**Hand-over note after the customer visit**

The customer makes emergency-care equipment and sells it through medical dealers. They want an automated bag valve ventilator: a table-top machine that squeezes an ordinary adult hand resuscitator by motor, for transport and for days when no full ventilator is free.

- **Quantity and cost:** 100 a year. Works cost about 800 euro with the resuscitator, and next to nothing for tooling.
- **Resuscitator (given):** silicone, 1500 mL, 0.27 kg, 138 mm across, 185 mm between its necks, which are 39 and 63 mm. Its relief valve opens at 60 cmH2O. The 22 mm patient port (ISO 5356-1) and the reservoir bag stay in use.
- **Breathing:** 10 to 30 breaths a minute, 300 to 700 mL delivered, against up to 40 cmH2O.
- **Safety:** no electrical fault may make a breath deeper than the nurse has set. After a stop, a controller fault or loss of supply, the squeeze must be off within 2 s, an alarm must sound for 90 s, and the crew must be able to go on by hand at once.
- **Stop control:** takes a 40 N push anywhere on it without tipping the machine.
- **Duty:** 500 hours between services at 30 breaths a minute.
- **Supply:** 12 V, 45 W, from their 5 A adapter with a locking 5.5 x 2.1 mm plug. No battery.
- **Size:** within 500 x 260 x 320 mm ready for use, and under 3 kg without the adapter, to suit a trolley shelf.
- **Service:** dealers have hand tools only. They and the crew want to see the bag and the wearing parts without opening anything. It is wiped down between patients.

The maker has printers, small mills and lathes, a laser, a router, a press brake and an assembly bench. Outside firms mould, cast, plate, extrude, wind springs and build circuit boards for them.

The designer's answer:

**From airway pressure to paddle force**

1. **Load.** 40 cmH2O is 3.9 kPa. I allow 950 mL swept in the deepest breath, as the bag's own give loses some. Over 25° (0.44 rad) of arm swing that asks 3900 x 0.00095 / 0.44 = 8.4 N m on average from two arms, or 45 N a paddle at 92.5 mm. The force rises through the stroke, so I take 43 N with the arms upright and 61 N at the end: 61 x 0.0925 = 5.6 N m an arm. At 60 cmH2O everything is half as much again.

2. **Squeeze from both sides.** Upright, the paddle faces stand 71 mm apart on a 138 mm bag, 33 mm in from each side. A single paddle against a wall would travel 66 mm and drag the bag off its centre line. The bag lies on two shelves 145 mm up, with an arched plate over each neck. Its own spring opens the arms.

**A depth that software cannot exceed**

3. **Eccentric, not a motor on the pivot.** A motor on an arm's pivot needs 2 x 5.64 = 11.3 N m, and only software would limit its stroke. Instead, an eccentric of 13.5 mm throw turns once a breath under the bag and pushes a tail on the near arm. At the hardest point it needs about 128 N x 12.7 mm = 1.6 N m, say 1.7 with friction. Toothed sectors carry the far arm along, so one drive serves both.

4. **Depth by moving the motor.** The gearmotor rides on a 6 mm polycarbonate slider with a finger ring and five notches, 5.5 mm apart. Pulling the ring brings the eccentric nearer the tail. The arms end 4.8° short of upright in the shallowest notch and 15.6° past it in the deepest. A fault can repeat a breath but never squeeze past the notch. The program offers the five notches' volumes only, in coarser steps: if the controller turned back early for a volume in between, a fault could add up to about 190 mL swept.

5. **Rolling contact.** A 6808 ball bearing forms the eccentric's rim, so nothing rubs on the tail. At the top of the stroke it bears 56.5 mm below the pivot: 11.3 / 0.0565 = 200 N. Just past the top it has rolled up the tail, and the force peaks at 223 N.

**What carries the 223 N**

| Axis | Needed | Available |
|---|---|---|
| Eccentric, 40 cmH2O | 1.7 N m | 1.8 N m rated, 62 rpm |
| Eccentric, 60 cmH2O | 2.6 N m | 2.9 N m at the 3.3 A limit |
| Gearhead shaft | about 69 N | 80 N |
| Depth slide, rack tooth at the deepest notch | 6 x 223 x 2.5 / (6 x 3.1²) = 58 MPa | about 95 MPa under repeated load, aluminium 6061-T6 |

6. **Outrigger.** The gearhead's shaft cannot take 223 N alone. An aluminium bracket on the slider's guide shoe holds a 6801 bearing at the eccentric's outer end and takes 0.7 of the force.

7. **Metal where the latch bites.** Clear plastic notches would tire, so an aluminium rack is let into the slider. A 2 mm stainless gate, lifted by an 8 N spring, stands in the notch.

8. **Few, stout teeth.** The arms are 8 mm polycarbonate, because acrylic would crack at the teeth and aluminium teeth would gall on each other. The tooth force is 5.64 / 0.030 = 188 N. With module 5, 12 teeth to the circle and 28° pressure angle, a tooth is 9.1 mm thick at its root: 6 x 188 x 7.2 / (8 x 9.1²) = 12 MPa, against about 13 that I allow for repeated load. Two pairs share the load at the end of a deep breath. PFPE grease does not craze the plastic.

**A frame that dealers can see through and open**

9. **Laser-cut 4 mm sheet.** A moulded housing at 15,000 euro of tools over 300 machines adds 50 euro to each, where the brief allows next to nothing for tooling. Flat sheets need only a drawing. The side plates rise 10 mm into half-round hooks instead of being glued, so a dealer can take the box apart. Two cross plates, 11 mm apart, hold the arms on steel sleeves with flanged acetal bushes. Crews will wipe with alcohol whatever the manual says, and it crazes acrylic. So the near side plate, whose slot corners each breath loads, is aluminium, which costs the view from that side. The other sheets are clear PETG. That goes for the cross plates too, as their ears stand 12 mm outside the side plates, in the wipe's way, and one of them holds the latch and its spring.

10. **Motor under the reservoir.** It reaches out below the reservoir's port, within the length that the reservoir already takes, so it adds none.

**Letting go when power fails**

11. **Parking.** Near the top of its stroke the bag cannot turn the gearmotor back. A 1.5 F store and two comparators, independent of the controller, turn the eccentric away from its top. If the supply fails, the store also feeds the alarm, with the stop button up or down, so the alarm sounds after each switching-off as well. The store needs three minutes after plugging in. Until it is full a squeeze could not be let go, so another comparator keeps the motor locked and the crew starts by hand.

12. **By hand.** The eccentric only pushes, so palms can press the arms together at any moment after parking.

13. **Stop button.** It is pressed downward, on a shelf ledge 14.5 mm outside the far side plate. At the head's outer rim the lever is 26.5 mm. With 22 N of weight acting at least 69 mm inside the tipping edge, 22 x 69 / 26.5 = 57 N tips it.

**Bought parts and wiring**

- A 36 mm planetary gearmotor (71:1), Arduino Mega, 16 x 2 keypad display, angle encoder, Hall module, ±7 kPa pressure sensor, resuscitator and reservoir.
- The motor leads loop behind the motor as slack for the slide, then pass both cross plates. Motor, supply and encoder plugs are of three kinds, so none fits another's socket.
- The pressure tube has a drip loop and a water-repellent filter.

**Making, at 100 a year**

- Laser-cut PETG: far side plate, end, cross and neck plates, shelves, roof bar and paddles.
- Laser-cut aluminium: near side plate.
- Routed polycarbonate: arms and slider, which a laser would char.
- Milled aluminium: rack, eccentric and outrigger. Both bearing seats of the eccentric are cut in one set-up, so that they lie parallel.
- Laser-cut steel: guide shoe. The latch is laser-cut stainless, then bent.
- Turned: bushes, sleeves and spring guide. The spring is coiled, and the driver shield is a coated two-layer board.

**Assembly and service**

1. Glue the rack into the slider, and screw slider and shoe to the gearhead. Lay the rear cross plate over the shoe.
2. Press both bearings on the eccentric at the bench. Fit it to the shaft against a 1.4 mm feeler, then add the outrigger.
3. Mesh the arms, push in the sleeves, and add the front cross plate and pivot bolts.
4. Fit the shelves, the end plate with its boards, the motor end plate, then the side plates.
5. Fit the stop button, roof bar, latch and spring.
6. Lay in the bag, bolt the neck plates and push on the reservoir.

At each service, look at the teeth and the slot corners.

**Check against the brief**

- Rate: met; 62 rpm at rated load against 30.
- Delivered volume: to be tested on a test lung. The notches sweep an estimated 250 to 950 mL.
- 40 cmH2O: to be tested; the torque margin is only 6%.
- No fault deepens a breath: met, as the notch alone sets the volume and the eccentric cannot squeeze past it.
- Off in 2 s, alarm 90 s: missed for the alarm while the store fills, as it can then fall short of 90 s if the adapter fails; the motor is still locked and the crew squeezes by hand. The driver shield must get a quicker charger for the store, and I ask the buyer whether the alarm may fall short during the filling time that remains. Otherwise to be tested; estimates are 1.6 s and, after a loss of supply, over 120 s. After a stop the motor stays locked until the store has refilled.
- By hand at once: to be tested, as the arms can be pressed only once they have parked. Taking the bag out at once: missed, as it means undoing four bolts. Quick-release pins must replace them. Their grip length, and holes close enough for their locking balls to hold in PETG, have to be worked out and tried. If parking fails in the deepest notch, the paddles nearly meet over the bag and trap it: the manual has the crew press the arms together to unload the latch, press its pad and push the ring in, which lets the arms open; to be tested at full load.
- Stop push: met, about 57 N at the rim against 40.
- 500 hours (900,000 breaths): to be tested. The near side plate's slot corners see an estimated 18 MPa, where acrylic would be allowed about 20 and aluminium endures several times that. The arms' teeth see 12 MPa, of about 13. The PETG cross plates have no estimate yet at their pivot holes and ears, and are to be tested there under the same breaths. The gearmotor's brushes and gears have no life figure yet: its maker must give one for this load.
- Supply: met. The motor takes 2.2 A x 12 V = 26 W at rated load and 40 W at the 3.3 A limit; about 0.2 A of logic adds 2.4 W, 42 W in all. A limit of 3.6 A would give 3.2 N m, but 43 W for the motor alone, and with the logic over 45 W. At 3.3 A, 3.2 x 3.3 / 3.6 = 2.9 N m is still above 2.6.
- Size: met, about 440 x 232 x 281 mm with the ring pulled out, of 500 x 260 x 320.
- Mass: estimated at 2.25 to 2.55 kg, of which the aluminium side plate is 0.35 kg; to be weighed.
- Visible parts: met for the bag, and for the arms' teeth and the eccentric's bearing through the far side plate, as the near one is closed; missed for the gearmotor's own gears and brushes. I ask the buyer whether the gearmotor may stay closed and be changed whole.
- Hand tools: met; the eccentric comes off with its pressed bearings on and is changed as a unit.
- Cost: not costed; parts and working hours have to be priced against the 800 euro before release. Flat sheet without moulds, bought boards and a single gearmotor serve it.

Weak spots: the gearhead shaft sees 104 N for a moment when the relief valve blows in the deepest notch, over the 80 N that it may bear for good. That stays open: either its maker confirms a short-time load above 104 N, or the outrigger must be changed to take a larger share. The eccentric's flange runs close to the rear cross plate, so each unit is turned once without the bag. PETG bears alcohol better than acrylic, but not without limit, so the manual names an alcohol-free wipe. The PETG sheets are to be tested for strength, also after many wipes with alcohol.

**A bag behind four bolts**

The model that follows doesn't have the quick-release pins or the quicker charger yet. Its release waits for them, for the costing, the open tests and the gearmotor maker's figures, and for the buyer's answers on the gearmotor and the alarm.

design.py (build123d, millimetres) builds the pieces and their assembly, and ends with product, the parts list, where each made piece names the folder of its shop programs. Its other words: bodies: what moves as one, the first standing still; joins: how the copies of a body hold; joints: a tree, each at 0 in the pose drawn; after: joints that move first; holds_by: the pair that keeps a setting, or hand, or load; flexible: thin and springy; stops: copies that meet at the end of a range; couples: gears, screws, belts and cables; followers: pushed along until they touch; springs: their two ends; cables: drawn only; order: each copy with the way it comes from, and how far; show: about six seconds of the product at work; yearly: how many are made in a year; spec: the ratings, loads, sizes and flows of such a product; drives: what moves each axis; tools: tool points with their payload; unit: two parts of one bought reducer or screw; tolerances: datums, sizes and fits that matter, by piece. Part 1 of 3:

FILE: design.py
"""Automated bag valve ventilator.

A gearmotor turns an eccentric once a breath. A ball bearing round the eccentric rolls on the tail of the near arm, toothed
sectors carry the far arm along, and two paddles squeeze a hand resuscitator, whose own spring opens them again. The motor
rides on a notched slider: pulling its finger ring brings the eccentric nearer the tail and deepens the breath. Only the
notches set the volume: the controller offers none in between.
"""
from math import acos, asin, atan2, cos, degrees, hypot, radians, sin, sqrt, tan

from build123d import *


# ---------------------------------------------------------------- frame
SHEET = 4  # set to the thickest of the sheets as measured: all slots follow
PLAY = 0.15  # on each side of a tab in its slot
LENGTH, WIDTH, HEIGHT = 190, 145, 240
END_X = LENGTH / 2 - SHEET  # inner face of an end plate
SIDE_Y = WIDTH / 2 - SHEET  # inner face of a side plate
CROSS_X = 5.5  # inner face of a cross plate
PLATE_Y = SIDE_Y - PLAY  # half width of all that stands between the side plates
SHELF_TOP = 145
ARCH, FOOT_RAMP, SIDE_FOOT, END_FOOT = 10, 10, 25, 18
HORN_TOP, HORN_ROOT, CORNER_R = 27, 46, 6
EAR_R, EAR_OUT, LEAD_IN = 10, 12, 1  # half-round hook ears; the side plates slide up by EAR_R to lock
LOW_EAR_Z, CROSS_EAR_Z, HIGH_EAR_Z = 48, 98, 188
WINDOW_W, WINDOW_H = SHEET + 2 * PLAY, 2 * EAR_R + 3 * PLAY  # where an ear passes a side plate
TAB_Y, TAB_W = 37, 30
SHELF_ROOM = 0.5  # over a shelf's tabs in the end plate, so that the shelf seats on its cross plate whatever the sheet and the hooks stray
CRADLE_Z, CRADLE_R, CRADLE_FLARE = 202, 35, 18
TUBE_HOLE_Y, TUBE_HOLE_Z, TUBE_HOLE_D = 45, 156, 5
SENSE_HOLE_Z = 122  # the sense tube leaves under the shelf, which stays a closed roof over the boards
BUTTON_X, BUTTON_Y, BUTTON_D, BUTTON_L, BUTTON_TAB, BUTTON_TRAVEL = -71, 87, 16, 28, 6, 3
LEDGE_W = 28  # the front shelf's ledge for the button, which lies in a window of the far side plate
BUTTON_TABS = ((-4, 3), (-4, -3), (4, -3), (4, 3))  # two contacts
USB_WINDOW = 20
INLET_X, INLET_Z, INLET_D, INLET_FLAT, INLET_BUSH, INLET_BODY, INLET_TAB, INLET_NUT = -44, 24, 8, 3.5, 10, (11, 12), 5, 2  # the locking supply socket, in the far side plate
INLET_TABS = (-3, 3)
MOTOR_WINDOW_W, MOTOR_WINDOW_H, MOTOR_WINDOW_Z, MOTOR_WINDOW_R = 88, 54, 49, 12
ARM_NOTCH_Z = 134
NECK_BOLT_Y, NECK_BOLT_Z, NECK_BOTTOM, NECK_TOP, NECK_BAND = 59, 231, 222, 245, 10
NECK_ARCH_Z, SMALL_ARCH_R, LARGE_ARCH_R = 210, 30, 48
LUG_Z, LUG_H = 229, 5  # a neck plate's lower lugs go under a tooth of each side plate and keep it hooked
LEAD_HOLE_Y, LEAD_HOLE_Z, LEAD_HOLE_D = 52, 17, 9  # open below, so that the motor leads go in with their plug on
WIRE_D, STOP_WIRE_D, STOP_HOLE_AT, STOP_HOLE = 2.2, 1.8, (-80, 98), (12, 6)  # the stop button's leads come in through the far side plate
TIE_Z, TIE_HOLE_D, TIE_W, TIE_T = 80, 3.4, 2.5, 1  # their strain relief
TIE_SPAN = len(BUTTON_TABS) * STOP_WIRE_D + 0.2
M2_CLEAR, M3_CLEAR, M4_CLEAR, M6_CLEAR, M2_WASHER, M5_WASHER, M6_WASHER, M6_THIN_NUT = 2.4, 3.4, 4.5, 6.6, 0.3, 1, 1.6, 3

# ---------------------------------------------------------------- arms (x toward the other arm, y up, from the pivot)
ARM_T, ARM_FLOAT = 8, 0.5  # set to the sheet as measured, 7 to 9.2: the bushes and the paddles' slots follow, and the end float stays
MODULE, TEETH, PRESSURE_ANGLE, BACKLASH = 5, 12, 28, 0.4  # few stout teeth, as finer ones would tire in clear sheet
PIVOT_Y, PIVOT_Z = MODULE * TEETH / 2, 109
HUB_R, ROOT_R, FLANK_R = 26.25, 24.3, 26.5  # the hub, the bottom of a sector's outer roots, and where a flank leaves the root's radius
RUN_OUT = 180 / TEETH + degrees(acos(ROOT_R / HUB_R))  # from an end tooth to where its root has run out into the hub
TAB_RELIEF = 2.6  # for the router's cutter
NEAR_TEETH, FAR_TEETH = (-26, 4, 34), (-11, 19, 49)  # so timed that two pairs bear at the end of a deep breath, and the eccentric passes under the last tooth
ARM_LENGTH, BACK_LEAN, PADDLE_LEAN, SHOULDER_R = 150, 4, 8, 10
PADDLE_AT = (-9.7, 92.5)  # middle of the paddle's seat
PADDLE_W, PADDLE_H, PADDLE_R, PADDLE_TAB, PADDLE_TAB_PITCH = 56, 104, 18, 24, 60
ARM_HOLES, ARM_HOLE_D = ((-23, 119), (-13, 59)), 3.5
TAIL_LENGTH, TAIL_ROOT, TAIL_ROOT_R, TAIL_KNEE, TAIL_TAPER = 91, 32, 24, 23, 54
TAIL_FACE, TAIL_BACK, TAIL_TIP_BACK = 4, 22, 12  # outward from the pivot
BUSH_D, BUSH_BORE, BUSH_FLANGE_D = 11, 8, 16
BUSH_FLANGE_T, BUSH_LENGTH = CROSS_X - (ARM_T + ARM_FLOAT) / 2, ARM_T / 2 - 2 * PLAY
BUSH_FIT, SLEEVE_FIT, SLEEVE_BORE, EDGE_BREAK = 0.04, 0.08, 5.2, 0.3
SLEEVE_END, SLEEVE_HOLE_D = CROSS_X + SHEET + PLAY, BUSH_BORE + 0.2
MAGNET_AT, MAGNET_D, MAGNET_T = (-10.5, -75), 6, 3

# ---------------------------------------------------------------- drive
MOTOR_Z = 45
SLIDER_T, SLIDER_H, SLIDER_END = 6, 38, 86
SLIDER_X = CROSS_X + SHEET + PLAY
RING_Y, RING_D = -100, 26
NOTCHES, NOTCH_PITCH, NOTCH_W, NOTCH_DEPTH, NOTCH_LEAD_IN = 5, 5.5, 2.4, 3.5, 0.6
RACK_FROM, RACK_TO, RACK_H, RACK_R, RACK_GLUE = -88.5, -47, 7, 3.5, 0.05  # the notches are cut in a metal inlay, as clear teeth would tire
TENON_W, TENON_H, TENON_FLARE = 10, 16, 2.5
TRAVEL = NOTCH_PITCH * (NOTCHES - 1) / 2  # each way from the middle notch
SLIDE = TRAVEL + 0.5  # the stops lie beyond the end notches, so that the latch always drops in
SHOE_L, SHOE_H, SHOE_T, SHOE_PLAY, SHOE_BORE, COUNTERSINK_D = 54, 36, 4, 0.4, 14, 6.8
SHOE_X = SLIDER_X - SHOE_T  # its front face, from which eccentric and outrigger are both set
GEARHEAD_D, PILOT_D, PILOT_H, MOTOR_PCD = 36, 22, 2, 28  # 36 mm gearhead flange: 4 x M3 on 28
PILOT_SEAT, MOTOR_TAPPED = PILOT_D + 0.1, 6
SHAFT_D, SHAFT_FIT, SHAFT_FLAT, FLAT_L, SHAFT_LENGTH = 8, 0.03, 3, 12, PILOT_H + 20
MOTOR_X = SLIDER_X + SLIDER_T  # the gearhead's face
CAM_BEARING = (40, 43.4, 52, 7)  # 6808: bore, over the inner ring, outside, width
END_BEARING = (12, 14.9, 21, 5)  # 6801
CAM_THROW, CAM_FLANGE_D, CAM_FLANGE_T, CAM_PILOT, CAM_SHOULDER_D = 13.5, 43, 0.8, 1.2, 14.5
CAM_GAP = 1.4  # set with a feeler behind the flange, which so clears the rear cross plate while the motor's weight tips the slider in its slots
CAM_WINDOW_AT, CAM_WINDOW_D, CAM_HOLES, CAM_HOLE_D = 21, 18, ((8.5, -11.5), (8.5, 11.5)), 8
SET_SCREW_D, SET_SCREW_L, SET_SCREW_TIP = 5, 10, 0.5  # its cone point bites into the shaft's flat
SET_SCREW_CONE = (SET_SCREW_D - SET_SCREW_TIP) / 2
SET_SCREW_Z, SET_SCREW_LEAN, DRIVER_NOTCH_W = 1, 15, 6  # it leans out of the window, so that a straight driver passes over the large bearing
SET_SCREW_AT = Pos(SHAFT_FLAT, 0, SET_SCREW_Z) * Rot(0, 90 + SET_SCREW_LEAN, 0)  # in the eccentric: its axis, from the flat outward
CAM_SEAT_D, JOURNAL_D = CAM_BEARING[0] + 0.015, END_BEARING[0] + 0.01  # each the middle of k7, as only its press fit holds an inner ring
BEARING_PLAY, SEAT_LEAD_IN, FLAT_PLAY, FLAT_RELIEF_R = 0.02, 0.5, 0.02, 2.1
CAM_REACH = CAM_BEARING[2] / 2 - TAIL_FACE  # from the eccentric's centre to the tail's line through the pivot
CAM_ANGLE = degrees(acos((CAM_REACH - PIVOT_Y) / CAM_THROW))  # of the lobe from +y, while it touches the upright tail
OUTRIGGER_T, OUTRIGGER_H, OUTRIGGER_L, OUTRIGGER_FOOT, OUTRIGGER_REACH = 6.5, 28, 50, 9, 17.8
OUTRIGGER_WINDOW_AT, OUTRIGGER_WINDOW = 28.5, (21, 16, 6.5)
OUTRIGGER_X = SHOE_X - OUTRIGGER_REACH  # its front face, where the eccentric's journal ends too
CAM_REAR = CAM_BEARING[3] / 2 + CAM_FLANGE_T  # the eccentric's faces, from the middle of its large bearing
CAM_FRONT, CAM_END = -CAM_BEARING[3] / 2 - CAM_PILOT, CAM_REAR + CAM_GAP - OUTRIGGER_REACH
CAM_SHOULDER = CAM_END + (OUTRIGGER_T + END_BEARING[3]) / 2  # the small bearing floats in a through bore, 0.75 from each face
CAM_X = SHOE_X - CAM_GAP - CAM_REAR
OUTRIGGER_SCREWS = [(OUTRIGGER_L - OUTRIGGER_FOOT / 2, z) for z in (-7, 7)]
ENCODER_MAGNET_D, ENCODER_BOARD, ENCODER_BOARD_AT, ENCODER_SCREWS, ENCODER_SOCKET_AT = 8, (26, 20), (-5, 0), ((-14, -6), (-14, 6)), (0, -4)  # counted from the chip
SUN_TEETH, RING_TEETH, GEARHEAD_MODULE = (17, 17, 11), 46, 0.6  # output stage first
STAGE_RATIOS = [1 + RING_TEETH / sun for sun in SUN_TEETH]
STAGE_X, STAGE_PITCH, CARRIER_T, PLANET_W = 9.5, 14.5, 4.5, 9
FLANGE_L, GEARHEAD_L, CAN_D, CAN_L, CAN_WALL, FLUX_RING_D, FLUX_RING_L = 9, 61, 35.8, 57, 1.2, 38, 39
MOTOR_END = GEARHEAD_L + CAN_L
TERMINAL_R = 13

LATCH_T, LATCH_LEFT, LATCH_RIGHT, LATCH_BOTTOM, LATCH_TOP = 2, 1.5, 21, 19, 81  # steel with a thumb pad and a lip, as a clear gate would crack
PAD_LEFT, PAD_RIGHT, PAD_BEND_Z, PAD_BEND_R, PAD_FLAT = 12, 30, 82, 2, 12
LIP_PLAY = 0.7  # round the side plate: the hem and the sheet may stray 0.6 together
LIP_LEFT, LIP_BEND_Z, LIP_BEND_R, LIP_FLAT = 10, ARCH - 0.5, (SHEET + LIP_PLAY) / 2, 10
LATCH_EAR_OUT = 4.5  # shorter than the other ears, so that 22 mm of the finger ring always stay open
LATCH_BITE, LATCH_TRAVEL = 2, 3.5
LATCH_Y = -(WIDTH / 2 + PLAY + LATCH_T / 2)  # middle plane
SPRING_D, SPRING_WIRE, SPRING_FITTED, SPRING_FREE, SPRING_COILS = 4.3, 0.55, 19, 29.5, 20  # 8 N, and 10.5 N pressed
SPRING_X, SPRING_SEAT, GUIDE_D, GUIDE_L, GUIDE_HEAD = 7.2, 2, 3, 13, 1
SEAT_Z = LOW_EAR_Z + EAR_R - SPRING_SEAT
SPRING_Z = SEAT_Z + GUIDE_HEAD
SPRING_WALL = SPRING_X - SPRING_D / 2 - 0.2
SLOT_TOP = SPRING_Z + SPRING_FITTED + 1
SLOT_LEFT, SLOT_RIGHT, SLOT_BOTTOM = SLIDER_X - PLAY, MOTOR_X + 2 * PLAY, MOTOR_Z - SLIDER_H / 2 - PLAY  # the slider's way through side plates and latch
SLOT_RELIEF_R, WINDOW_RELIEF_R, SILL_RELIEF_R = 4, 1, 1.5  # in the corners that each breath loads, so that no crack starts there
ROOF_H = SLOT_TOP - MOTOR_Z - SLIDER_H / 2 - 2 * PLAY
ROOF_SCREW = (30, SLOT_TOP - PLAY - ROOF_H / 2)


def arm_angle(slide, lobe):
    """How far the arms are closed, with the slider at `slide` and the eccentric's centre `lobe` nearer the tail than the shaft."""
    across, down = PIVOT_Y + slide, PIVOT_Z - MOTOR_Z
    return degrees(asin((CAM_REACH + lobe) / hypot(across, down)) - atan2(across, down))


ARM_CLOSED = arm_angle(-SLIDE, CAM_THROW)
STOP_Y, STOP_Z = SIDE_Y - PIVOT_Y, ARM_NOTCH_Z - PIVOT_Z
ARM_OPEN = degrees(acos(HUB_R / hypot(STOP_Y, STOP_Z)) - atan2(STOP_Z, STOP_Y)) - BACK_LEAN  # the back meets the side plate

# ---------------------------------------------------------------- boards (x from the USB end, y up, as Arduino counts)
PCB, PITCH, PIN, SOCKET_H, SOCKET_DEPTH, PIN_BODY_H, STACK_PIN = 1.6, 2.54, 0.64, 8.5, 6, 2.5, 12.5
CONTACT_GRIP = 0.04
CONTACT = PIN - CONTACT_GRIP
BOARD_Y, BOARD_Z = 38.6, 49  # where the boards' common corner lies
MEGA_L, SHIELD_L, BOARD_H = 101.6, 69, 53.3
SHIELD_CORNER = (-22, -1)  # the driver shield reaches out beside the keypad, so that its lamps show through the end plate
MEGA_HOLES = ((14, 2.5), (66, 7.6), (66, 35.6), (15.2, 50.8), (90.2, 50.8), (96.5, 2.5))
MEGA_POSTS = MEGA_HOLES[:3]
TOP_ROW, BOTTOM_ROW = 50.8, 2.54
HEADERS = ((10, 18.8, TOP_ROW), (8, 45.72, TOP_ROW), (8, 27.94, BOTTOM_ROW), (6, 50.8, BOTTOM_ROW))  # Arduino R3: ways, first pin
MEGA_HEADERS = ((8, 68.58, TOP_ROW), (2, 66.04, BOTTOM_ROW), (8, 73.66, BOTTOM_ROW))
MEGA_END_ROW = 93.98
JUMPERS = ((83.82, BOTTOM_ROW), (86.36, BOTTOM_ROW), (96.52, 7.62), (96.52, TOP_ROW))  # A12, A13, GND, 5V
JUMPER_H = 14
LCD_AT, LCD_W, LCD_H, LCD_SCREWS, LCD_HOLE_D, LCD_GAP = (28.6, 29.5), 80, 36, (75, 31), 2.5, 4  # 1602A module
LCD_HOLES = [(LCD_AT[0] + i * LCD_SCREWS[0] / 2, LCD_AT[1] + j * LCD_SCREWS[1] / 2) for i in (-1, 1) for j in (-1, 1)]
SHIELD_POSTS = LCD_HOLES[:3]  # the fourth lies off the driver shield's stepped end
LCD_PINS = [(-13 + (k - 7.5) * PITCH, LCD_SCREWS[1] / 2) for k in range(16)]
BEZEL_W, BEZEL_H, BEZEL_T, BEZEL_PLAY = 71.2, 24.2, 7, 0.6
SPACER_L, SPACER_D, PIN_STUB = 3, 4, 1.5  # the spacers keep the solder joints and the backlight's tab off the end plate
KEYPAD_H, KEYPAD_Y = 58, 27
SPARE_PINS = ((7, 45.72, TOP_ROW), (5, 35.56, BOTTOM_ROW), (5, 50.8, BOTTOM_ROW))
KEYS = (((-3.4, 4), 90), ((3.6, 4), 90), ((10.6, 7.5), 0), ((10.6, 1.2), 0), ((17.6, 4), 90))  # place and turn of select, left, up, down and right
KEY_BODY, KEY_LEGS, KEY_STEM_D = (6, 6, 3.5), (6.5, 4.5), 3.5  # 6 x 6 tactile switch
KEY_STEM = 14  # five tall switches are soldered in place of the shield's own, and stand 1.4 out of the end plate
RESET_AT, RESET_STEM = (27.6, 4), 5  # the reset key stays as sold, behind the end plate, where only a pen reaches it
KEY_WINDOW, KEY_WINDOW_AT = (41, 13), (13.4, 4)
TRIMMER, TRIMMER_AT = (9.5, 4.8, 10), (0.6, 52.5)
DISPLAY_X = -END_X + SPACER_L + PCB  # undersides of the four boards
KEYPAD_X = DISPLAY_X + LCD_GAP + PCB
SHIELD_GAP, MEGA_GAP = PIN_BODY_H + SOCKET_H, STACK_PIN - SOCKET_DEPTH + SOCKET_H
SHIELD_X = KEYPAD_X + SHIELD_GAP + PCB
MEGA_X = SHIELD_X + MEGA_GAP + PCB
USB_AT, USB_H = (1.7, 38.1), 11
VH_PITCH, VH_HOLE, HEADER_HOLE = 3.96, 1.7, 1  # JST VH
# pitch, pin, hole, wall beside the outer pins, back, mouth, height, and how far the plug stands out
MICRO_FIT, JST_PH = (3, 0.64, 1.02, 3.3, 1, 8.9, 4.4, 7), (2, 0.5, 0.75, 1.95, 1.35, 6.25, 4.8, 2)
PEG_D, PEG_Y, PEG_PITCH = 3, 4.32, 10.7  # Micro-Fit, six ways
SUPPLY_SOCKET_AT, MOTOR_SOCKET_AT, ANGLE_SOCKET_AT = (-1.2, 8), (22, 14), (-17, 5.5)  # all open downward; three kinds, so that no plug fits another's socket
SUPPLY_WAYS = 6  # plus, the stop button's first contact, minus, its second contact
SENSOR_AT, SENSOR_BODY, SENSOR_H, SENSOR_PORT, SENSOR_ROWS = (-3, 36), 12, 8, 6, 16.8
HALL_AT, HALL_SCREWS, HALL_PINS, HALL_BOARD = (-31, 34), ((13, -4.5), (13, 4.5)), 21.5, (21, 15)  # the chip; screws and pins counted from it

# ---------------------------------------------------------------- resuscitator (z along the bag, y up)
BAG_Z, BAG_TILT = 210, 4
BAG_MID, DENT_R = 4, 11  # where the barrel is widest; the radius with which the skin leaves a paddle
BAG_R, BAG_CROWN, BAG_WALL, BAG_RIB, BAG_RIBS = 69, 300, 2.2, 0.9, 12
BAG_FRONT, BAG_REAR, FRONT_SLOPE, REAR_SLOPE = -90, 95, 1.25, 1.1
BAG_RINGS, RIB_FROM, RIB_TO, RIB_W, BAG_STEP = (-62, -47, 52, 67), -35, 40, 3, 5
FRONT_NECK_D, FRONT_NECK_L, REAR_NECK_D, REAR_NECK_L, NECK_WALL = 39, 16, 63, 3, 2.5
VALVE_X, RELIEF_X = -170, 27  # the patient valve along the bag; the relief valve from it
PORT_D, PORT_BORE, PORT_END, PORT_L = 22, 15.5, -52, 16  # ISO 5356-1 patient port: 22 mm cone and 15 mm socket, both 1:40
TAP_Z, TAP_END, LUER_D, LUER_L, LUER_GRIP = -34, 25.5, 4, 6.5, 0.05  # pressure tap with an ISO 80369-7 Luer cone
FILTER_D, FILTER_L = 17, 19
CAP_D, CAP_RIBS, CAP_FROM, CAP_FACE, CAP_LUG_ANGLE = 64, 24, 99, 105, 65
RESERVOIR_PORT_AT, RESERVOIR_PORT_D, COLLAR_D, COLLAR_FROM, COLLAR_L, COLLAR_GRIP = (12, 3), 25, 30, 110, 20, 0.08
SAFETY_FLAPS, NIPPLE_AT = (((-9, 10), 17), ((1, -17), 13)), (-14, -7)
FILM = 0.5
RESERVOIR_ROWS = (  # near seam, far seam, thickness
    ((142, -4, 224), (143, 28, 223), 27), ((156, -17, 227), (165, 31, 223), 21), ((166, -31, 218), (185, 37, 214), 20),
    ((173, -47, 195), (199, 46, 194), 26), ((184, -58, 168), (206, 62, 163), 31), ((196, -64, 139), (220, 68, 134), 34),
    ((199, -64, 113), (239, 63, 110), 34), ((197, -56, 83), (241, 60, 83), 30), ((194, -39, 54), (235, 53, 54), 24),
    ((192, -19, 29), (220, 40, 29), 15), ((187, -1, 11), (204, 28, 11), 7), ((185, 4, 0), (200, 26, 0), 3))

LOW = (Align.CENTER, Align.CENTER, Align.MIN)
HIGH = (Align.CENTER, Align.CENTER, Align.MAX)


# ================================================================ sketches that several pieces share
def polar(r, angle):
    return r * cos(radians(angle)), r * sin(radians(angle))


def outline(*corners):
    """A polygon; a corner with a third number is rounded by that radius."""
    with BuildSketch() as sketch:
        with BuildLine():
            Polyline(*[c[:2] for c in corners], close=True)
        make_face()
        for x, y, r in (c for c in corners if len(c) == 3):
            fillet(sketch.vertices().sort_by_distance((x, y, 0))[0], r)
    return sketch.sketch


def symmetric(*corners):
    """The outline whose right half is given."""
    return outline(*corners, *[(-c[0], *c[1:]) for c in reversed(corners)])


def section(*corners):
    """Half a round piece as (radius, z), to revolve about z."""
    return Plane.XZ * outline(*corners)


def hook_ear(gap=SHEET + 2 * PLAY, out=EAR_OUT):
    """A half-round ear on a neck of half its height; the mating plate goes into the gap under the neck."""
    with BuildSketch() as sketch:
        with BuildLine():
            centre = gap + out - EAR_R
            Polyline((centre, EAR_R), (0, EAR_R), (0, 0), (gap, 0), (gap, LEAD_IN - EAR_R), (gap + LEAD_IN, -EAR_R), (centre, -EAR_R))
            ThreePointArc((centre, -EAR_R), (centre + EAR_R, 0), (centre, EAR_R))
        make_face()
    return sketch.sketch


def ears(*heights):
    """Hook ears on both edges of a plate that stands between the side plates."""
    with BuildSketch() as sketch:
        with Locations(*[(PLATE_Y, z) for z in heights]):
            add(hook_ear())
        mirror(about=Plane.YZ)
    return sketch.sketch


def on_end_plate(point):
    """A point of the board stack, in the patient end plate's sketch."""
    return BOARD_Y - point[0], BOARD_Z + point[1]


def pin_places(headers):
    return [(x + k * PITCH, y) for ways, x, y in headers for k in range(ways)]


def header_bodies(headers):
    with BuildSketch() as sketch:
        for ways, x, y in headers:
            with Locations((x + (ways - 1) * PITCH / 2, y)):
                Rectangle(ways * PITCH, PITCH)
    return sketch.sketch


def shield_outline(length, left=0, bottom=0):
    """The Arduino outline, with its stepped end."""
    step = length - PITCH
    return outline((left, bottom, 1), (step, bottom), (step, PITCH, 0.6), (length, 2 * PITCH), (length, 38), (step, 38 + PITCH, 0.6), (step, BOARD_H - 1.5), (step - 1.5, BOARD_H), (left, BOARD_H, 1))


# ================================================================ frame
def side_plate_blank():
    """What both side plates have: feet, horns, ears, windows and the slider's slot."""
    half = LENGTH / 2 + PLAY
    with BuildSketch() as sketch:
        add(symmetric((half - SIDE_FOOT - FOOT_RAMP, ARCH, CORNER_R), (half - SIDE_FOOT, 0, CORNER_R), (half, 0), (half, HEIGHT), (half - HORN_TOP, HEIGHT, CORNER_R),
                      (half - HORN_ROOT, SHELF_TOP, CORNER_R), (CROSS_X, SHELF_TOP), (CROSS_X, ARM_NOTCH_Z)))
        for side in (1, -1):
            for z in (LOW_EAR_Z, HIGH_EAR_Z):
                with Locations((side * (END_X + SHEET / 2), z + WINDOW_H / 2)):
                    Rectangle(WINDOW_W, WINDOW_H, mode=Mode.SUBTRACT)
                ear = mirror(hook_ear(), Plane.XZ, mode=Mode.PRIVATE)
                with Locations((side * (END_X - PLAY), z)):
                    add(ear if side > 0 else mirror(ear, Plane.YZ, mode=Mode.PRIVATE))
            with Locations(*[(side * (CROSS_X + SHEET / 2), z + WINDOW_H / 2) for z in (LOW_EAR_Z, CROSS_EAR_Z)]):
                Rectangle(WINDOW_W, WINDOW_H, mode=Mode.SUBTRACT)
            stop, tooth, mouth = [side * (END_X + PLAY - k * (SHEET + 2 * PLAY)) for k in range(3)]
            add(outline((stop, LUG_Z - PLAY), (stop, LUG_Z + LUG_H + PLAY), (tooth, LUG_Z + LUG_H + PLAY), (tooth, HEIGHT), (mouth, HEIGHT), (mouth, LUG_Z - PLAY)), mode=Mode.SUBTRACT)
        # the slider's slot joins the rear cross plate's lower window, and leaves room for the roof bar and the latch spring
        left, right, bottom = SLOT_LEFT, SLOT_RIGHT, SLOT_BOTTOM
        add(outline((left, bottom), (right, bottom), (right, SLOT_TOP, 1), (SPRING_WALL, SLOT_TOP, 1), (SPRING_WALL, SEAT_Z - PLAY), (CROSS_X - PLAY, SEAT_Z - PLAY),
                    (CROSS_X - PLAY, LOW_EAR_Z), (left, LOW_EAR_Z)), mode=Mode.SUBTRACT)
    return sketch.sketch


def make_side_plate():
    """It passes the latch's force on to both cross plates. The latch covers the slot's relief."""
    with BuildPart() as part:
        with BuildSketch():
            add(side_plate_blank())
            with Locations((SLOT_RIGHT, SLOT_BOTTOM + SLOT_RELIEF_R)):
                Circle(SLOT_RELIEF_R, mode=Mode.SUBTRACT)
            with Locations((-CROSS_X - SHEET / 2, LOW_EAR_Z + WINDOW_H / 2)), GridLocations(1, WINDOW_H - 2 * WINDOW_RELIEF_R, 1, 2):
                SlotCenterToCenter(WINDOW_W, 2 * WINDOW_RELIEF_R, mode=Mode.SUBTRACT)
        extrude(amount=SHEET)
    return part.part


def inlet_bush(play=0):
    """The supply socket's threaded bush, with the flat that keeps it from turning."""
    with BuildSketch() as sketch:
        Circle(INLET_D / 2 + play)
        split(bisect_by=Plane.XZ.offset(-INLET_FLAT - play), keep=Keep.TOP)
    return sketch.sketch


def make_far_side_plate():
    with BuildPart() as part:
        with BuildSketch():
            add(side_plate_blank())
            with Locations((BUTTON_X, SHELF_TOP - SHEET)):  # the ledge's seat, with room for the plate to rise into its hooks
                Rectangle(LEDGE_W + 2 * PLAY, SHEET + EAR_R + 3 * PLAY, align=(Align.CENTER, Align.MIN), mode=Mode.SUBTRACT)
            with Locations(STOP_HOLE_AT):
                SlotOverall(*STOP_HOLE, mode=Mode.SUBTRACT)
            with Locations((STOP_HOLE_AT[0], TIE_Z)), GridLocations(TIE_SPAN + TIE_T, 1, 2, 1):
                Circle(TIE_HOLE_D / 2, mode=Mode.SUBTRACT)
            with Locations((INLET_X, INLET_Z)):
                add(inlet_bush(PLAY / 2), mode=Mode.SUBTRACT)
            with Locations((MEGA_X - PCB - USB_H / 2, BOARD_Z + USB_AT[1])):  # a USB-B plug's way to the controller
                RectangleRounded(USB_WINDOW, USB_WINDOW, 3, mode=Mode.SUBTRACT)
        extrude(amount=SHEET)
    return part.part


def end_plate_blank():
    """What both end plates have: feet, ears, the cradle for the bag, shelf slots and bolt holes."""
    foot = PLATE_Y - END_FOOT
    x, y = polar(CRADLE_R, -CRADLE_FLARE)
    mouth = x + (HEIGHT - CRADLE_Z - y) * tan(radians(CRADLE_FLARE))
    with BuildSketch() as sketch:
        add(symmetric((foot - FOOT_RAMP, ARCH, CORNER_R), (foot, 0, CORNER_R), (PLATE_Y, 0), (PLATE_Y, HEIGHT), (mouth, HEIGHT, CORNER_R), (x, CRADLE_Z + y)))
        with Locations((0, CRADLE_Z)):
            Circle(CRADLE_R, mode=Mode.SUBTRACT)
        add(ears(LOW_EAR_Z, HIGH_EAR_Z))
        for side in (1, -1):
            with Locations((side * TAB_Y, SHELF_TOP - SHEET - PLAY)):
                Rectangle(TAB_W + 2 * PLAY, PLAY + SHEET + SHELF_ROOM, align=(Align.CENTER, Align.MIN), mode=Mode.SUBTRACT)
            with Locations((side * NECK_BOLT_Y, NECK_BOLT_Z)):
                Circle(M6_CLEAR / 2, mode=Mode.SUBTRACT)
            with Locations((side * TUBE_HOLE_Y, TUBE_HOLE_Z)):
                Circle(TUBE_HOLE_D / 2, mode=Mode.SUBTRACT)
    return sketch.sketch


def make_patient_end_plate():
    with BuildPart() as part:
        with BuildSketch():
            add(end_plate_blank())
            with Locations(on_end_plate(LCD_AT)):
                RectangleRounded(BEZEL_W + 2 * BEZEL_PLAY, BEZEL_H + 2 * BEZEL_PLAY, 1, mode=Mode.SUBTRACT)
                with GridLocations(*LCD_SCREWS, 2, 2):
                    Circle(M2_CLEAR / 2, mode=Mode.SUBTRACT)
            with Locations(on_end_plate(KEY_WINDOW_AT)):
                RectangleRounded(*KEY_WINDOW, 1.5, mode=Mode.SUBTRACT)
            with Locations(on_end_plate(TRIMMER_AT)):
                RectangleRounded(TRIMMER[0] + 1.5, TRIMMER[1] + 1.5, 1, mode=Mode.SUBTRACT)
            with Locations((TUBE_HOLE_Y, SENSE_HOLE_Z)):
                Circle(TUBE_HOLE_D / 2, mode=Mode.SUBTRACT)
        extrude(amount=SHEET)
    return part.part


def make_motor_end_plate():
    with BuildPart() as part:
        with BuildSketch():
            add(end_plate_blank())
            with Locations((0, MOTOR_WINDOW_Z)):
                RectangleRounded(MOTOR_WINDOW_W, MOTOR_WINDOW_H, MOTOR_WINDOW_R, mode=Mode.SUBTRACT)
        extrude(amount=SHEET)
    return part.part


def outrigger_outline(longer=0, wider=0):
    """Round about the motor's axis, square at the far end; with `longer` at each end and `wider` on each side."""
    half, centre, end = OUTRIGGER_H / 2 + wider, wider - longer, OUTRIGGER_L + longer
    with BuildSketch() as sketch:
        add(outline((centre, -half), (end, -half, 2), (end, half, 2), (centre, half)))
        with Locations((centre, 0)):
            Circle(half)
    return sketch.sketch


def cross_plate_blank():
    """What both cross plates have: ears, shelf tabs, pivot holes and the way for the motor leads."""
    top = SHELF_TOP - SHEET
    with BuildSketch() as sketch:
        add(symmetric((PLATE_Y, ARCH), (PLATE_Y, top)))
        add(ears(LOW_EAR_Z, CROSS_EAR_Z))
        with Locations((TAB_Y, top + SHEET / 2), (-TAB_Y, top + SHEET / 2)):
            Rectangle(TAB_W, SHEET)
        with Locations((PIVOT_Y, PIVOT_Z), (-PIVOT_Y, PIVOT_Z)):
            Circle(SLEEVE_HOLE_D / 2, mode=Mode.SUBTRACT)
        with Locations((LEAD_HOLE_Y, LEAD_HOLE_Z)):
            Circle(LEAD_HOLE_D / 2, mode=Mode.SUBTRACT)
            Rectangle(SHEET, LEAD_HOLE_Z, align=(Align.CENTER, Align.MAX), mode=Mode.SUBTRACT)
    return sketch.sketch


def make_front_cross_plate():
    with BuildPart() as part:
        with BuildSketch():
            add(cross_plate_blank())
            with Locations((0, MOTOR_Z)):  # room for the outrigger
                add(outrigger_outline(SLIDE + 2 * PLAY, 2 * PLAY), mode=Mode.SUBTRACT)
        extrude(amount=SHEET)
        with Locations(*[(HALL_AT[0] - x, HALL_AT[1] + y, SHEET) for x, y in HALL_SCREWS]):
            Hole(2 / 2)  # M2 for the Hall module
    return part.part


def make_rear_cross_plate():
    gap = SHEET + LATCH_T + 3 * PLAY
    tip = gap + LATCH_EAR_OUT
    latch_ear = outline((0, EAR_R), (0, 0), (-gap, 0), (-gap, LEAD_IN - EAR_R), (-gap - LEAD_IN, -EAR_R), (-tip, -EAR_R, 3), (-tip, EAR_R, 2))
    with BuildPart() as part:
        with BuildSketch():
            add(cross_plate_blank())
            with Locations((0, MOTOR_Z)):  # the shoe's round end and its square end are the stops
                add(outrigger_outline(SLIDE, SHOE_PLAY), mode=Mode.SUBTRACT)
            with Locations((SHOE_PLAY, MOTOR_Z)):
                SlotOverall(SHOE_L + 2 * (SLIDE + SHOE_PLAY), SHOE_H + SHOE_PLAY, mode=Mode.SUBTRACT)
            # the near lower ear also holds the latch, and seats its spring
            with Locations((-PLATE_Y - EAR_R * 2, LOW_EAR_Z)):
                Rectangle(EAR_R * 4, EAR_R * 3, mode=Mode.SUBTRACT)
            with Locations((-PLATE_Y, LOW_EAR_Z)):
                add(latch_ear)
            with Locations((LATCH_Y, SEAT_Z + SPRING_SEAT)):
                Rectangle(SPRING_D + 2 * PLAY, 2 * SPRING_SEAT, mode=Mode.SUBTRACT)
        extrude(amount=SHEET)
        with Locations((*ROOF_SCREW, SHEET)):
            Hole(2 / 2)  # M2 for the roof bar
    return part.part


def make_roof_bar():
    """It fills both side plates' slots over the slider, and so keeps the slider and both cross plates down."""
    with BuildPart() as part:
        with BuildSketch():
            Rectangle(WIDTH, ROOF_H)
            chamfer(vertices(), LEAD_IN)
            with Locations((ROOF_SCREW[0], 0)):
                Circle(M2_CLEAR / 2, mode=Mode.SUBTRACT)
        extrude(amount=SHEET)
    return part.part


def shelf_blank():
    """x runs from the cross plate's inner face to the end plate."""
    depth = END_X - CROSS_X
    with BuildSketch() as sketch:
        Rectangle(depth, 2 * PLATE_Y, align=(Align.MIN, Align.CENTER))
        with Locations((depth, TAB_Y), (depth, -TAB_Y)):
            Rectangle(2 * SHEET, TAB_W)
        with Locations((0, TAB_Y), (0, -TAB_Y)):
            Rectangle(2 * (SHEET + PLAY), TAB_W + 2 * PLAY, mode=Mode.SUBTRACT)
    return sketch.sketch


def make_shelf():
    with BuildPart() as part:
        with BuildSketch():
            add(shelf_blank())
        extrude(amount=SHEET)
    return part.part


def make_front_shelf():
    """Its ledge reaches through the far side plate, so that a press on the stop button goes straight down that plate into the table."""
    x, half = -BUTTON_X - CROSS_X, LEDGE_W / 2
    with BuildPart() as part:
        with BuildSketch():
            add(shelf_blank())
            with Locations((x, -BUTTON_Y)):
                Circle(half)
                Rectangle(LEDGE_W, BUTTON_Y, align=(Align.CENTER, Align.MIN))
                Circle(BUTTON_D / 2 + PLAY, mode=Mode.SUBTRACT)
        extrude(amount=SHEET)
    return part.part


def neck_plate(arch_r):
    """A bar that arches over the bag's neck; its lugs grip the side plates. The origin is the arch's centre."""
    bottom, lug, top = NECK_BOTTOM - NECK_ARCH_Z, HEIGHT + PLAY - NECK_ARCH_Z, NECK_TOP - NECK_ARCH_Z
    with BuildSketch() as sketch:
        Circle(arch_r + NECK_BAND)
        split(bisect_by=Plane.ZX.offset(bottom))
        add(symmetric((PLATE_Y, bottom, 2), (PLATE_Y, lug), (WIDTH / 2, lug), (WIDTH / 2, top, 2)))
        with Locations((0, LUG_Z + LUG_H / 2 - NECK_ARCH_Z)):
            Rectangle(WIDTH, LUG_H)
        Circle(arch_r, mode=Mode.SUBTRACT)
        inner = [v for v in sketch.vertices() if abs(v.X) < arch_r + NECK_BAND and min(abs(v.Y - bottom), abs(v.Y - top)) < PLAY]
        fillet(inner, 3)
        with Locations((NECK_BOLT_Y, NECK_BOLT_Z - NECK_ARCH_Z), (-NECK_BOLT_Y, NECK_BOLT_Z - NECK_ARCH_Z)):
            Circle(M6_CLEAR / 2, mode=Mode.SUBTRACT)
    return sketch.sketch


def make_small_neck_plate():
    with BuildPart() as part:
        extrude(neck_plate(SMALL_ARCH_R), amount=SHEET, dir=(0, 0, 1))
    return part.part


def make_large_neck_plate():
    with BuildPart() as part:
        extrude(neck_plate(LARGE_ARCH_R), amount=SHEET, dir=(0, 0, 1))
    return part.part


# ================================================================ arms
def sector(angles):
    """The hub with involute teeth at these angles, and a full radius in each root."""
    pitch_r, step = MODULE * TEETH / 2, 360 / TEETH
    base_r, tip_r = pitch_r * cos(radians(PRESSURE_ANGLE)), pitch_r + MODULE
    joint_r = pitch_r - MODULE / 5  # where a flank's two arcs meet

    def involute(r):
        return degrees(tan(acos(base_r / r)) - acos(base_r / r))

    def flank(r, angle, side):
        return polar(r, angle + side * (step / 4 - degrees(BACKLASH / 4 / pitch_r) + involute(pitch_r) - involute(r)))

    with BuildSketch() as sketch:
        with BuildLine():
            for a in angles:
                faces = {side: ThreePointArc(*[flank(r, a, side) for r in (tip_r, (tip_r + joint_r) / 2, joint_r)]) for side in (-1, 1)}
                lower, upper = [TangentArc(face @ 1, flank(FLANK_R, a, side), tangent=face % 1) for side, face in faces.items()]
                Line(faces[-1] @ 0, faces[1] @ 0)
                TangentArc(upper @ 1, flank(FLANK_R, a + step, -1) if a != angles[-1] else polar(ROOT_R, a + step / 2), tangent=upper % 1)
                if a == angles[0]:
                    TangentArc(lower @ 1, polar(ROOT_R, a - step / 2), tangent=lower % 1)
            hub = ThreePointArc(polar(HUB_R, angles[-1] + RUN_OUT), (-HUB_R, 0), polar(HUB_R, angles[0] - RUN_OUT))
            Line(hub @ 0, polar(ROOT_R, angles[-1] + step / 2))
            Line(hub @ 1, polar(ROOT_R, angles[0] - step / 2))
        make_face()
    return sketch.sketch


def on_seat(along, inward=0):
    """A point of the arm, counted up its paddle seat from the middle."""
    up, out = polar(along, 90 + PADDLE_LEAN), polar(inward, PADDLE_LEAN)
    return PADDLE_AT[0] + up[0] + out[0], PADDLE_AT[1] + up[1] + out[1]


def arm_blank(teeth):
    """Sector, blade and paddle tabs."""
    heel = polar(HUB_R, 180 + BACK_LEAN)
    tip = heel[0] - (ARM_LENGTH - heel[1]) * tan(radians(BACK_LEAN)), ARM_LENGTH
    with BuildSketch() as sketch:
        add(sector(teeth))
        add(outline(heel, polar(HUB_R, teeth[-1] + RUN_OUT), (*on_seat(-PADDLE_H / 2 - 10), SHOULDER_R), (*on_seat((ARM_LENGTH - PADDLE_AT[1]) / cos(radians(PADDLE_LEAN))), 4), (*tip, 10)))
        with Locations(on_seat(PADDLE_TAB_PITCH / 2), on_seat(-PADDLE_TAB_PITCH / 2)):
            Rectangle(2 * SHEET, PADDLE_TAB, rotation=PADDLE_LEAN)
        with Locations(*[on_seat((i * PADDLE_TAB_PITCH + j * PADDLE_TAB) / 2, TAB_RELIEF / 2) for i in (-1, 1) for j in (-1, 1)]):  # reliefs, so that the paddle lies flat on its seat
            Circle(TAB_RELIEF / 2, mode=Mode.SUBTRACT)
    return sketch.sketch


def make_near_arm():
    heel = polar(HUB_R, 180 + BACK_LEAN)
    with BuildPart() as part:
        with BuildSketch():
            add(arm_blank(NEAR_TEETH))
            add(outline(heel, (heel[0] + tan(radians(BACK_LEAN)) * 8, heel[1] - 8, 12), (-TAIL_BACK, -TAIL_KNEE, 12), (-TAIL_BACK, -TAIL_TAPER, 30), (-TAIL_TIP_BACK, -TAIL_LENGTH, 5),
                        (-TAIL_FACE, -TAIL_LENGTH, 2), (-TAIL_FACE, -TAIL_ROOT, TAIL_ROOT_R), polar(HUB_R, NEAR_TEETH[0] - RUN_OUT)))
        extrude(amount=ARM_T)
        Hole(BUSH_D / 2)
        with Locations(*ARM_HOLES):
            Hole(ARM_HOLE_D / 2)
        with Locations(MAGNET_AT):
            Cylinder((MAGNET_D + 0.1) / 2, MAGNET_T, align=LOW, mode=Mode.SUBTRACT)
    return part.part


def make_far_arm():
    with BuildPart() as part:
        with BuildSketch() as sketch:
            add(arm_blank(FAR_TEETH))
            fillet(sketch.vertices().sort_by_distance((*polar(HUB_R, FAR_TEETH[-1] + RUN_OUT), 0))[0], SHOULDER_R)
        extrude(amount=ARM_T)
        Hole(BUSH_D / 2)
        with Locations(*ARM_HOLES):
            Hole(ARM_HOLE_D / 2)
    return part.part


def make_paddle():
    with BuildPart() as part:
        with BuildSketch():
            RectangleRounded(PADDLE_W, PADDLE_H, PADDLE_R)
            with GridLocations(1, PADDLE_TAB_PITCH, 1, 2):
                Rectangle(ARM_T + 2 * PLAY, PADDLE_TAB + 2 * PLAY, mode=Mode.SUBTRACT)
        extrude(amount=SHEET)
    return part.part


def make_arm_bush():
    """The flange is the arm's thrust washer; z = 0 is its shoulder."""
    r, bore, flange, c = (BUSH_D - BUSH_FIT) / 2, BUSH_BORE / 2, BUSH_FLANGE_D / 2, EDGE_BREAK
    with BuildPart() as part:
        revolve(section((bore, -BUSH_FLANGE_T), (flange, -BUSH_FLANGE_T), (flange, 0), (r, 0), (r, BUSH_LENGTH - c), (r - c, BUSH_LENGTH), (bore + c, BUSH_LENGTH), (bore, BUSH_LENGTH - c)), Axis.Z)
    return part.part


def make_pivot_sleeve():
    """It stands through both cross plates, so that the bolt clamps steel and no plastic, and slides out to free the arm."""
    with BuildPart() as part:
        Cylinder((BUSH_BORE - SLEEVE_FIT) / 2, 2 * SLEEVE_END)
        chamfer(part.edges().filter_by(GeomType.CIRCLE), EDGE_BREAK)
        Hole(SLEEVE_BORE / 2)
    return part.part


# ================================================================ slider, latch and eccentric
MOTOR_SCREWS = [polar(MOTOR_PCD / 2, a) for a in (45, 135, 225, 315)]
NOTCH_PLACES = [LATCH_Y + NOTCH_PITCH * (k - NOTCHES // 2) for k in range(NOTCHES)]


def rack_outline():
    """A strip in the slider's lower edge, with a dovetail where the slider is whole."""
    neck = RACK_TO - TENON_W
    corners = ((RACK_FROM, 0), (RACK_TO, 0), (RACK_TO, TENON_H, RACK_R), (neck - TENON_FLARE, TENON_H, RACK_R), (neck, RACK_H, 2.5), (RACK_FROM, RACK_H, RACK_R))
    return Pos(0, -SLIDER_H / 2) * outline(*corners)

def make_slider():
    """The origin is on the motor's axis."""
    half, seat = SLIDER_H / 2, offset(rack_outline(), RACK_GLUE, kind=Kind.INTERSECTION)
    with BuildPart() as part:
        with BuildSketch():
            add(outline((RING_Y, -half), (SLIDER_END, -half, 4), (SLIDER_END, half, 4), (RING_Y, half)))
            with Locations((RING_Y, 0)):
                Circle(half)
                Circle(RING_D / 2, mode=Mode.SUBTRACT)
            add(seat, mode=Mode.SUBTRACT)
        extrude(amount=SLIDER_T)
        Hole(PILOT_SEAT / 2)
        with Locations(*MOTOR_SCREWS):
            Hole(M3_CLEAR / 2)
        with Locations(*OUTRIGGER_SCREWS):  # room for the screws' ends
            Hole(M4_CLEAR / 2)
    return part.part


def make_rack():
    """It has the slider's origin. Each notch has its lead-in on the flank that the breath doesn't load."""
    flank, c = NOTCH_W / 2, NOTCH_LEAD_IN
    with BuildPart() as part:
        with BuildSketch():
            add(rack_outline())
            with Locations(*[(y, -SLIDER_H / 2) for y in NOTCH_PLACES]):
                SlotOverall(2 * NOTCH_DEPTH, NOTCH_W, rotation=90, mode=Mode.SUBTRACT)
                add(outline((flank, 0), (flank + c, 0), (flank, c)), mode=Mode.SUBTRACT)
        extrude(amount=SLIDER_T)
    return part.part


def make_guide_shoe():
    """It lies face up: its tail, which carries the outrigger, points to -x."""
    tail = mirror(outrigger_outline(), Plane.YZ)
    with BuildPart() as part:
        with BuildSketch():
            SlotOverall(SHOE_L, SHOE_H)
            add(tail)
            Circle(SHOE_BORE / 2, mode=Mode.SUBTRACT)
        extrude(amount=SHOE_T)
        with Locations(*[(x, y, SHOE_T) for x, y in MOTOR_SCREWS]):
            CounterSinkHole(M3_CLEAR / 2, COUNTERSINK_D / 2, counter_sink_angle=90)
        with Locations(*[(-x, y) for x, y in OUTRIGGER_SCREWS]):
            Hole(4 / 2)  # M4
    return part.part


def make_outrigger():
    """A bracket that reaches round the eccentric and carries its outer end. z = 0 is the front face, on the motor's axis."""
    seat = (END_BEARING[2] + BEARING_PLAY) / 2
    with BuildPart() as part:
        with BuildSketch():
            add(outrigger_outline())
            with Locations((OUTRIGGER_WINDOW_AT, 0)):
                RectangleRounded(*OUTRIGGER_WINDOW, mode=Mode.SUBTRACT)
        extrude(amount=OUTRIGGER_REACH, dir=(0, 0, 1))
        with Locations((OUTRIGGER_L - OUTRIGGER_FOOT, 0, OUTRIGGER_T)):
            Box(2 * OUTRIGGER_L, 2 * OUTRIGGER_H, OUTRIGGER_H, align=(Align.MAX, Align.CENTER, Align.MIN), mode=Mode.SUBTRACT)
        Hole(seat)
        chamfer([e for e in part.edges().filter_by(GeomType.CIRCLE) if abs(e.radius - seat) < 0.01 and abs(e.arc_center.Z - OUTRIGGER_T) < 0.01], SEAT_LEAD_IN)
        with Locations(*OUTRIGGER_SCREWS):
            Hole(M4_CLEAR / 2)
        with Locations(*[(-x, y) for x, y in ENCODER_SCREWS]):
            Hole(2 / 2)  # M2
    return part.part


def latch_gate(pad_end, lip_end, corner=()):
    """The latch in the flat, with the pad's tab and the lip's tab drawn to these heights."""
    left, right, sill = SLOT_LEFT, SLOT_RIGHT, MOTOR_Z - SLIDER_H / 2 + LATCH_BITE
    roof, nub = SPRING_Z + SPRING_FITTED, SPRING_Z + GUIDE_L + LATCH_TRAVEL
    gusset = roof - (PAD_RIGHT - LATCH_RIGHT)
    with BuildSketch() as sketch:
        add(outline((LATCH_LEFT, LATCH_BOTTOM, 3), (LIP_LEFT, LATCH_BOTTOM, 2), (LIP_LEFT, lip_end, *corner), (LATCH_RIGHT, lip_end, *corner), (LATCH_RIGHT, gusset, 3), (PAD_RIGHT, roof, 3),
                    (PAD_RIGHT, pad_end, *corner), (PAD_LEFT, pad_end, *corner), (PAD_LEFT, LATCH_TOP, 0.5), (LATCH_LEFT, LATCH_TOP, 3)))
        add(outline((left, sill), (right, sill), (right, roof, 1), (SPRING_X + 1.1, roof), (SPRING_X + 1.1, nub, 0.5), (SPRING_X - 1.1, nub, 0.5), (SPRING_X - 1.1, roof),
                    (SPRING_WALL, roof), (SPRING_WALL, LOW_EAR_Z), (left, LOW_EAR_Z)), mode=Mode.SUBTRACT)
        with Locations(((left + right) / 2, sill + SILL_RELIEF_R)):
            SlotCenterToCenter(right - left, 2 * SILL_RELIEF_R, mode=Mode.SUBTRACT)
    return sketch.sketch


def make_latch():
    """A gate round the slider: its sill stands in a notch until a thumb presses the pad. The lip reaches round the side plate's lower edge and takes a pull on the ring."""
    pad_top, pad_from, lip_z = PAD_BEND_Z + PAD_BEND_R + LATCH_T, LATCH_T + PAD_BEND_R, -2 * LIP_BEND_R
    with BuildPart() as part:
        extrude(latch_gate(PAD_BEND_Z, LIP_BEND_Z), amount=LATCH_T, dir=(0, 0, 1))
        ends = part.faces().filter_by(Axis.Y).sort_by(Axis.Y)
        revolve(ends[-1], Axis((0, PAD_BEND_Z, pad_from), (1, 0, 0)), 90)
        revolve(ends[0], Axis((0, LIP_BEND_Z, -LIP_BEND_R), (1, 0, 0)), 180)
        with BuildSketch(Plane.XZ.offset(-pad_top)):
            add(outline((PAD_LEFT, pad_from), (PAD_RIGHT, pad_from), (PAD_RIGHT, pad_from + PAD_FLAT, 3), (PAD_LEFT, pad_from + PAD_FLAT, 3)))
        extrude(amount=LATCH_T)
        with BuildSketch(Plane.XY.offset(lip_z)):
            add(outline((LIP_LEFT, LIP_BEND_Z), (LATCH_RIGHT, LIP_BEND_Z), (LATCH_RIGHT, LIP_BEND_Z + LIP_FLAT, 3), (LIP_LEFT, LIP_BEND_Z + LIP_FLAT, 3)))
        extrude(amount=-LATCH_T)
    return part.part


def make_latch_spring():
    with BuildPart() as part:
        Cylinder(SPRING_D / 2, SPRING_FITTED, align=LOW)
        Hole(SPRING_D / 2 - SPRING_WIRE)
    return part.part


def make_spring_guide():
    """The spring stands on its head (z = 0), and its tip stops the latch."""
    r, c = GUIDE_D / 2, EDGE_BREAK
    with BuildPart() as part:
        revolve(section((0, -GUIDE_HEAD), (SPRING_D / 2, -GUIDE_HEAD), (SPRING_D / 2, 0), (r, 0), (r, GUIDE_L - c), (r - c, GUIDE_L), (0, GUIDE_L)), Axis.Z)
    return part.part


def shaft_bore():
    """The D of the gearhead's 8 mm shaft; the flat runs out into two reliefs, so that the shaft's corners stand free."""
    flat = SHAFT_FLAT + FLAT_PLAY
    with BuildSketch() as sketch:
        Circle(SHAFT_D / 2)
        split(bisect_by=Plane.YZ.offset(flat), keep=Keep.BOTTOM)
        with Locations((flat - FLAT_RELIEF_R, 0)):
            SlotCenterToCenter(2 * sqrt(SHAFT_D ** 2 / 4 - flat ** 2), 2 * FLAT_RELIEF_R, rotation=90)
    return sketch.sketch


def driver_notch():
    """The way across the eccentric's rim for the set screw's drill, tap and driver."""
    with BuildSketch() as sketch:
        with Locations((CAM_WINDOW_AT + CAM_WINDOW_D / 2, 0)):
            SlotOverall(CAM_WINDOW_D, DRIVER_NOTCH_W)
    return sketch.sketch


def make_eccentric():
    """The origin is on the shaft's axis, in the middle of the large bearing; the lobe points to +x and the journal to -z."""
    seat, half = CAM_SEAT_D / 2, CAM_BEARING[3] / 2
    pilot, journal, c = CAM_BEARING[0] / 2 - 0.1, JOURNAL_D / 2, EDGE_BREAK
    with BuildPart() as part:
        revolve(section((0, CAM_END), (journal - c, CAM_END), (journal, CAM_END + c), (journal, CAM_SHOULDER), (CAM_SHOULDER_D / 2, CAM_SHOULDER), (CAM_SHOULDER_D / 2, 0), (0, 0)), Axis.Z)
        with Locations((CAM_THROW, 0)):
            Cylinder(pilot, -2 * CAM_END, mode=Mode.INTERSECT)  # the 6808 passes over the shoulder
            Cylinder(pilot, -CAM_FRONT, align=HIGH)
        with Locations((CAM_THROW, 0, half)):
            Cylinder(seat, 2 * half - SEAT_LEAD_IN, align=HIGH)
            Cylinder(CAM_FLANGE_D / 2, CAM_FLANGE_T, align=LOW)
        extrude(shaft_bore(), amount=-CAM_END, both=True, mode=Mode.SUBTRACT)
        chamfer(part.faces().sort_by(Axis.Z)[-1].inner_wires()[0].edges(), c)
        with Locations((0, 0, CAM_END)):
            Cylinder((ENCODER_MAGNET_D + 0.1) / 2, MAGNET_T, align=LOW, mode=Mode.SUBTRACT)
        with Locations((CAM_WINDOW_AT, 0)):
            Hole(CAM_WINDOW_D / 2)
        with Locations(*CAM_HOLES):
            Hole(CAM_HOLE_D / 2)
        extrude(Pos(0, 0, CAM_FRONT) * driver_notch(), amount=CAM_PILOT + SEAT_LEAD_IN, mode=Mode.SUBTRACT)  # it ends where the seat begins
        with Locations(SET_SCREW_AT * Pos(0, 0, -SHAFT_FLAT)):
            Cylinder(SET_SCREW_D / 2, CAM_WINDOW_AT, align=LOW, mode=Mode.SUBTRACT)  # M5
    return part.part


# ================================================================ gearmotor (z from the gearhead's face to the rear)
RING_R = RING_TEETH * GEARHEAD_MODULE / 2
SUN_R = [teeth * GEARHEAD_MODULE / 2 for teeth in SUN_TEETH]
PLANET_PIN_D, ROTOR_SHAFT_D, MESH_GAP = 3, 3.17, 0.05


def planet_places(stage):
    return [polar((RING_R + SUN_R[stage]) / 2, a) for a in (0, 120, 240)]


def make_gearhead_flange():
    with BuildPart() as part:
        r = GEARHEAD_D / 2
        pilot = PILOT_D / 2 - 0.02
        revolve(section((5, -PILOT_H), (pilot - 0.4, -PILOT_H), (pilot, 0.4 - PILOT_H), (pilot, 0), (r - 0.5, 0), (r, 0.5), (r, FLANGE_L), (8, FLANGE_L), (8, 5), (7, 5), (7, 3), (8, 3), (8, -1), (5, -1)), Axis.Z)
        with Locations(*MOTOR_SCREWS):
            Cylinder(3 / 2, MOTOR_TAPPED, align=LOW, mode=Mode.SUBTRACT)
    return part.part


def make_output_bearing():
    """688: 8 x 16 x 4."""
    with BuildPart() as part:
        revolve(section((4, 0), (5.3, 0), (5.3, 0.4), (6.8, 0.4), (6.8, 0), (8, 0), (8, 4), (6.8, 4), (6.8, 3.6), (5.3, 3.6), (5.3, 4), (4, 4)), Axis.Z)
    return part.part


def make_ring_gear():
    floor = STAGE_X + 3 * STAGE_PITCH + 0.5
    with BuildPart() as part:
        revolve(section((RING_R, FLANGE_L), (GEARHEAD_D / 2, FLANGE_L), (GEARHEAD_D / 2, GEARHEAD_L), (6.5, GEARHEAD_L), (6.5, floor), (RING_R, floor)), Axis.Z)
    return part.part


def carrier(stage):
    """A carrier disc with its three planet pins, from z = 0."""
    with BuildPart() as part:
        Cylinder(RING_R - MESH_GAP, CARRIER_T, align=LOW)
        with Locations(*planet_places(stage)):
            Cylinder(PLANET_PIN_D / 2, STAGE_PITCH - 0.5, align=LOW)
    return part.part


def make_output_shaft():
    with BuildPart() as part:
        with Locations((0, 0, -SHAFT_LENGTH)):
            Cylinder((SHAFT_D - SHAFT_FIT) / 2, SHAFT_LENGTH + STAGE_X, align=LOW)
        chamfer(part.edges().sort_by(Axis.Z)[0], 0.5)
        with Locations((SHAFT_FLAT, 0, -SHAFT_LENGTH)):
            Box(SHAFT_D, SHAFT_D, FLAT_L, align=(Align.MIN, Align.CENTER, Align.MIN), mode=Mode.SUBTRACT)
        with Locations((0, 0, STAGE_X)):
            add(carrier(0))
    return part.part


def make_middle_carrier():
    with BuildPart() as part:
        add(carrier(1))
        Cylinder(SUN_R[0] - MESH_GAP, PLANET_W + 0.7, align=HIGH)
    return part.part


def make_first_carrier():
    with BuildPart() as part:
        add(carrier(2))
        Cylinder(SUN_R[1] - MESH_GAP, PLANET_W + 0.7, align=HIGH)
    return part.part


def make_planet(stage):
    with BuildPart() as part:
        Cylinder((RING_R - SUN_R[stage]) / 2 - MESH_GAP, PLANET_W, align=LOW)
        Hole(PLANET_PIN_D / 2)
    return part.part


def make_motor_can():
    r, bore = CAN_D / 2, ROTOR_SHAFT_D / 2 + 0.02
    with BuildPart() as part:
        revolve(section((bore, -4), (6.5, -4), (6.5, 0), (r, 0, 1), (r, CAN_L), (r - CAN_WALL, CAN_L), (r - CAN_WALL, 1.5), (bore, 1.5)), Axis.Z)
        with BuildSketch(Plane.YZ.rotated((0, 0, -10))):  # cooling slots
            with Locations((0, CAN_L - 10.5)):
                SlotOverall(16, 4.5)
        extrude(amount=CAN_D, both=True, mode=Mode.SUBTRACT)
        with Locations((0, 0, CAN_L)), PolarLocations(r, 4, 45):  # staking notches
            Box(4, 3, 2, mode=Mode.SUBTRACT)
    return part.part


def make_flux_ring():
    with BuildPart() as part:
        Cylinder(FLUX_RING_D / 2, FLUX_RING_L, align=LOW)
        Hole(CAN_D / 2)
        with Locations(Rot(0, 0, 100) * Pos(CAN_D / 2, 0, 0)):
            Box(6, 2.5, FLUX_RING_L, align=LOW, mode=Mode.SUBTRACT)
        with Locations(*[Rot(0, 0, turn) * Pos(CAN_D / 2, 0, 0) for turn in (10, 146, 190, 326)]):  # notches in its front edge
            Box(6, 2.5, 1.5, align=LOW, mode=Mode.SUBTRACT)
    return part.part
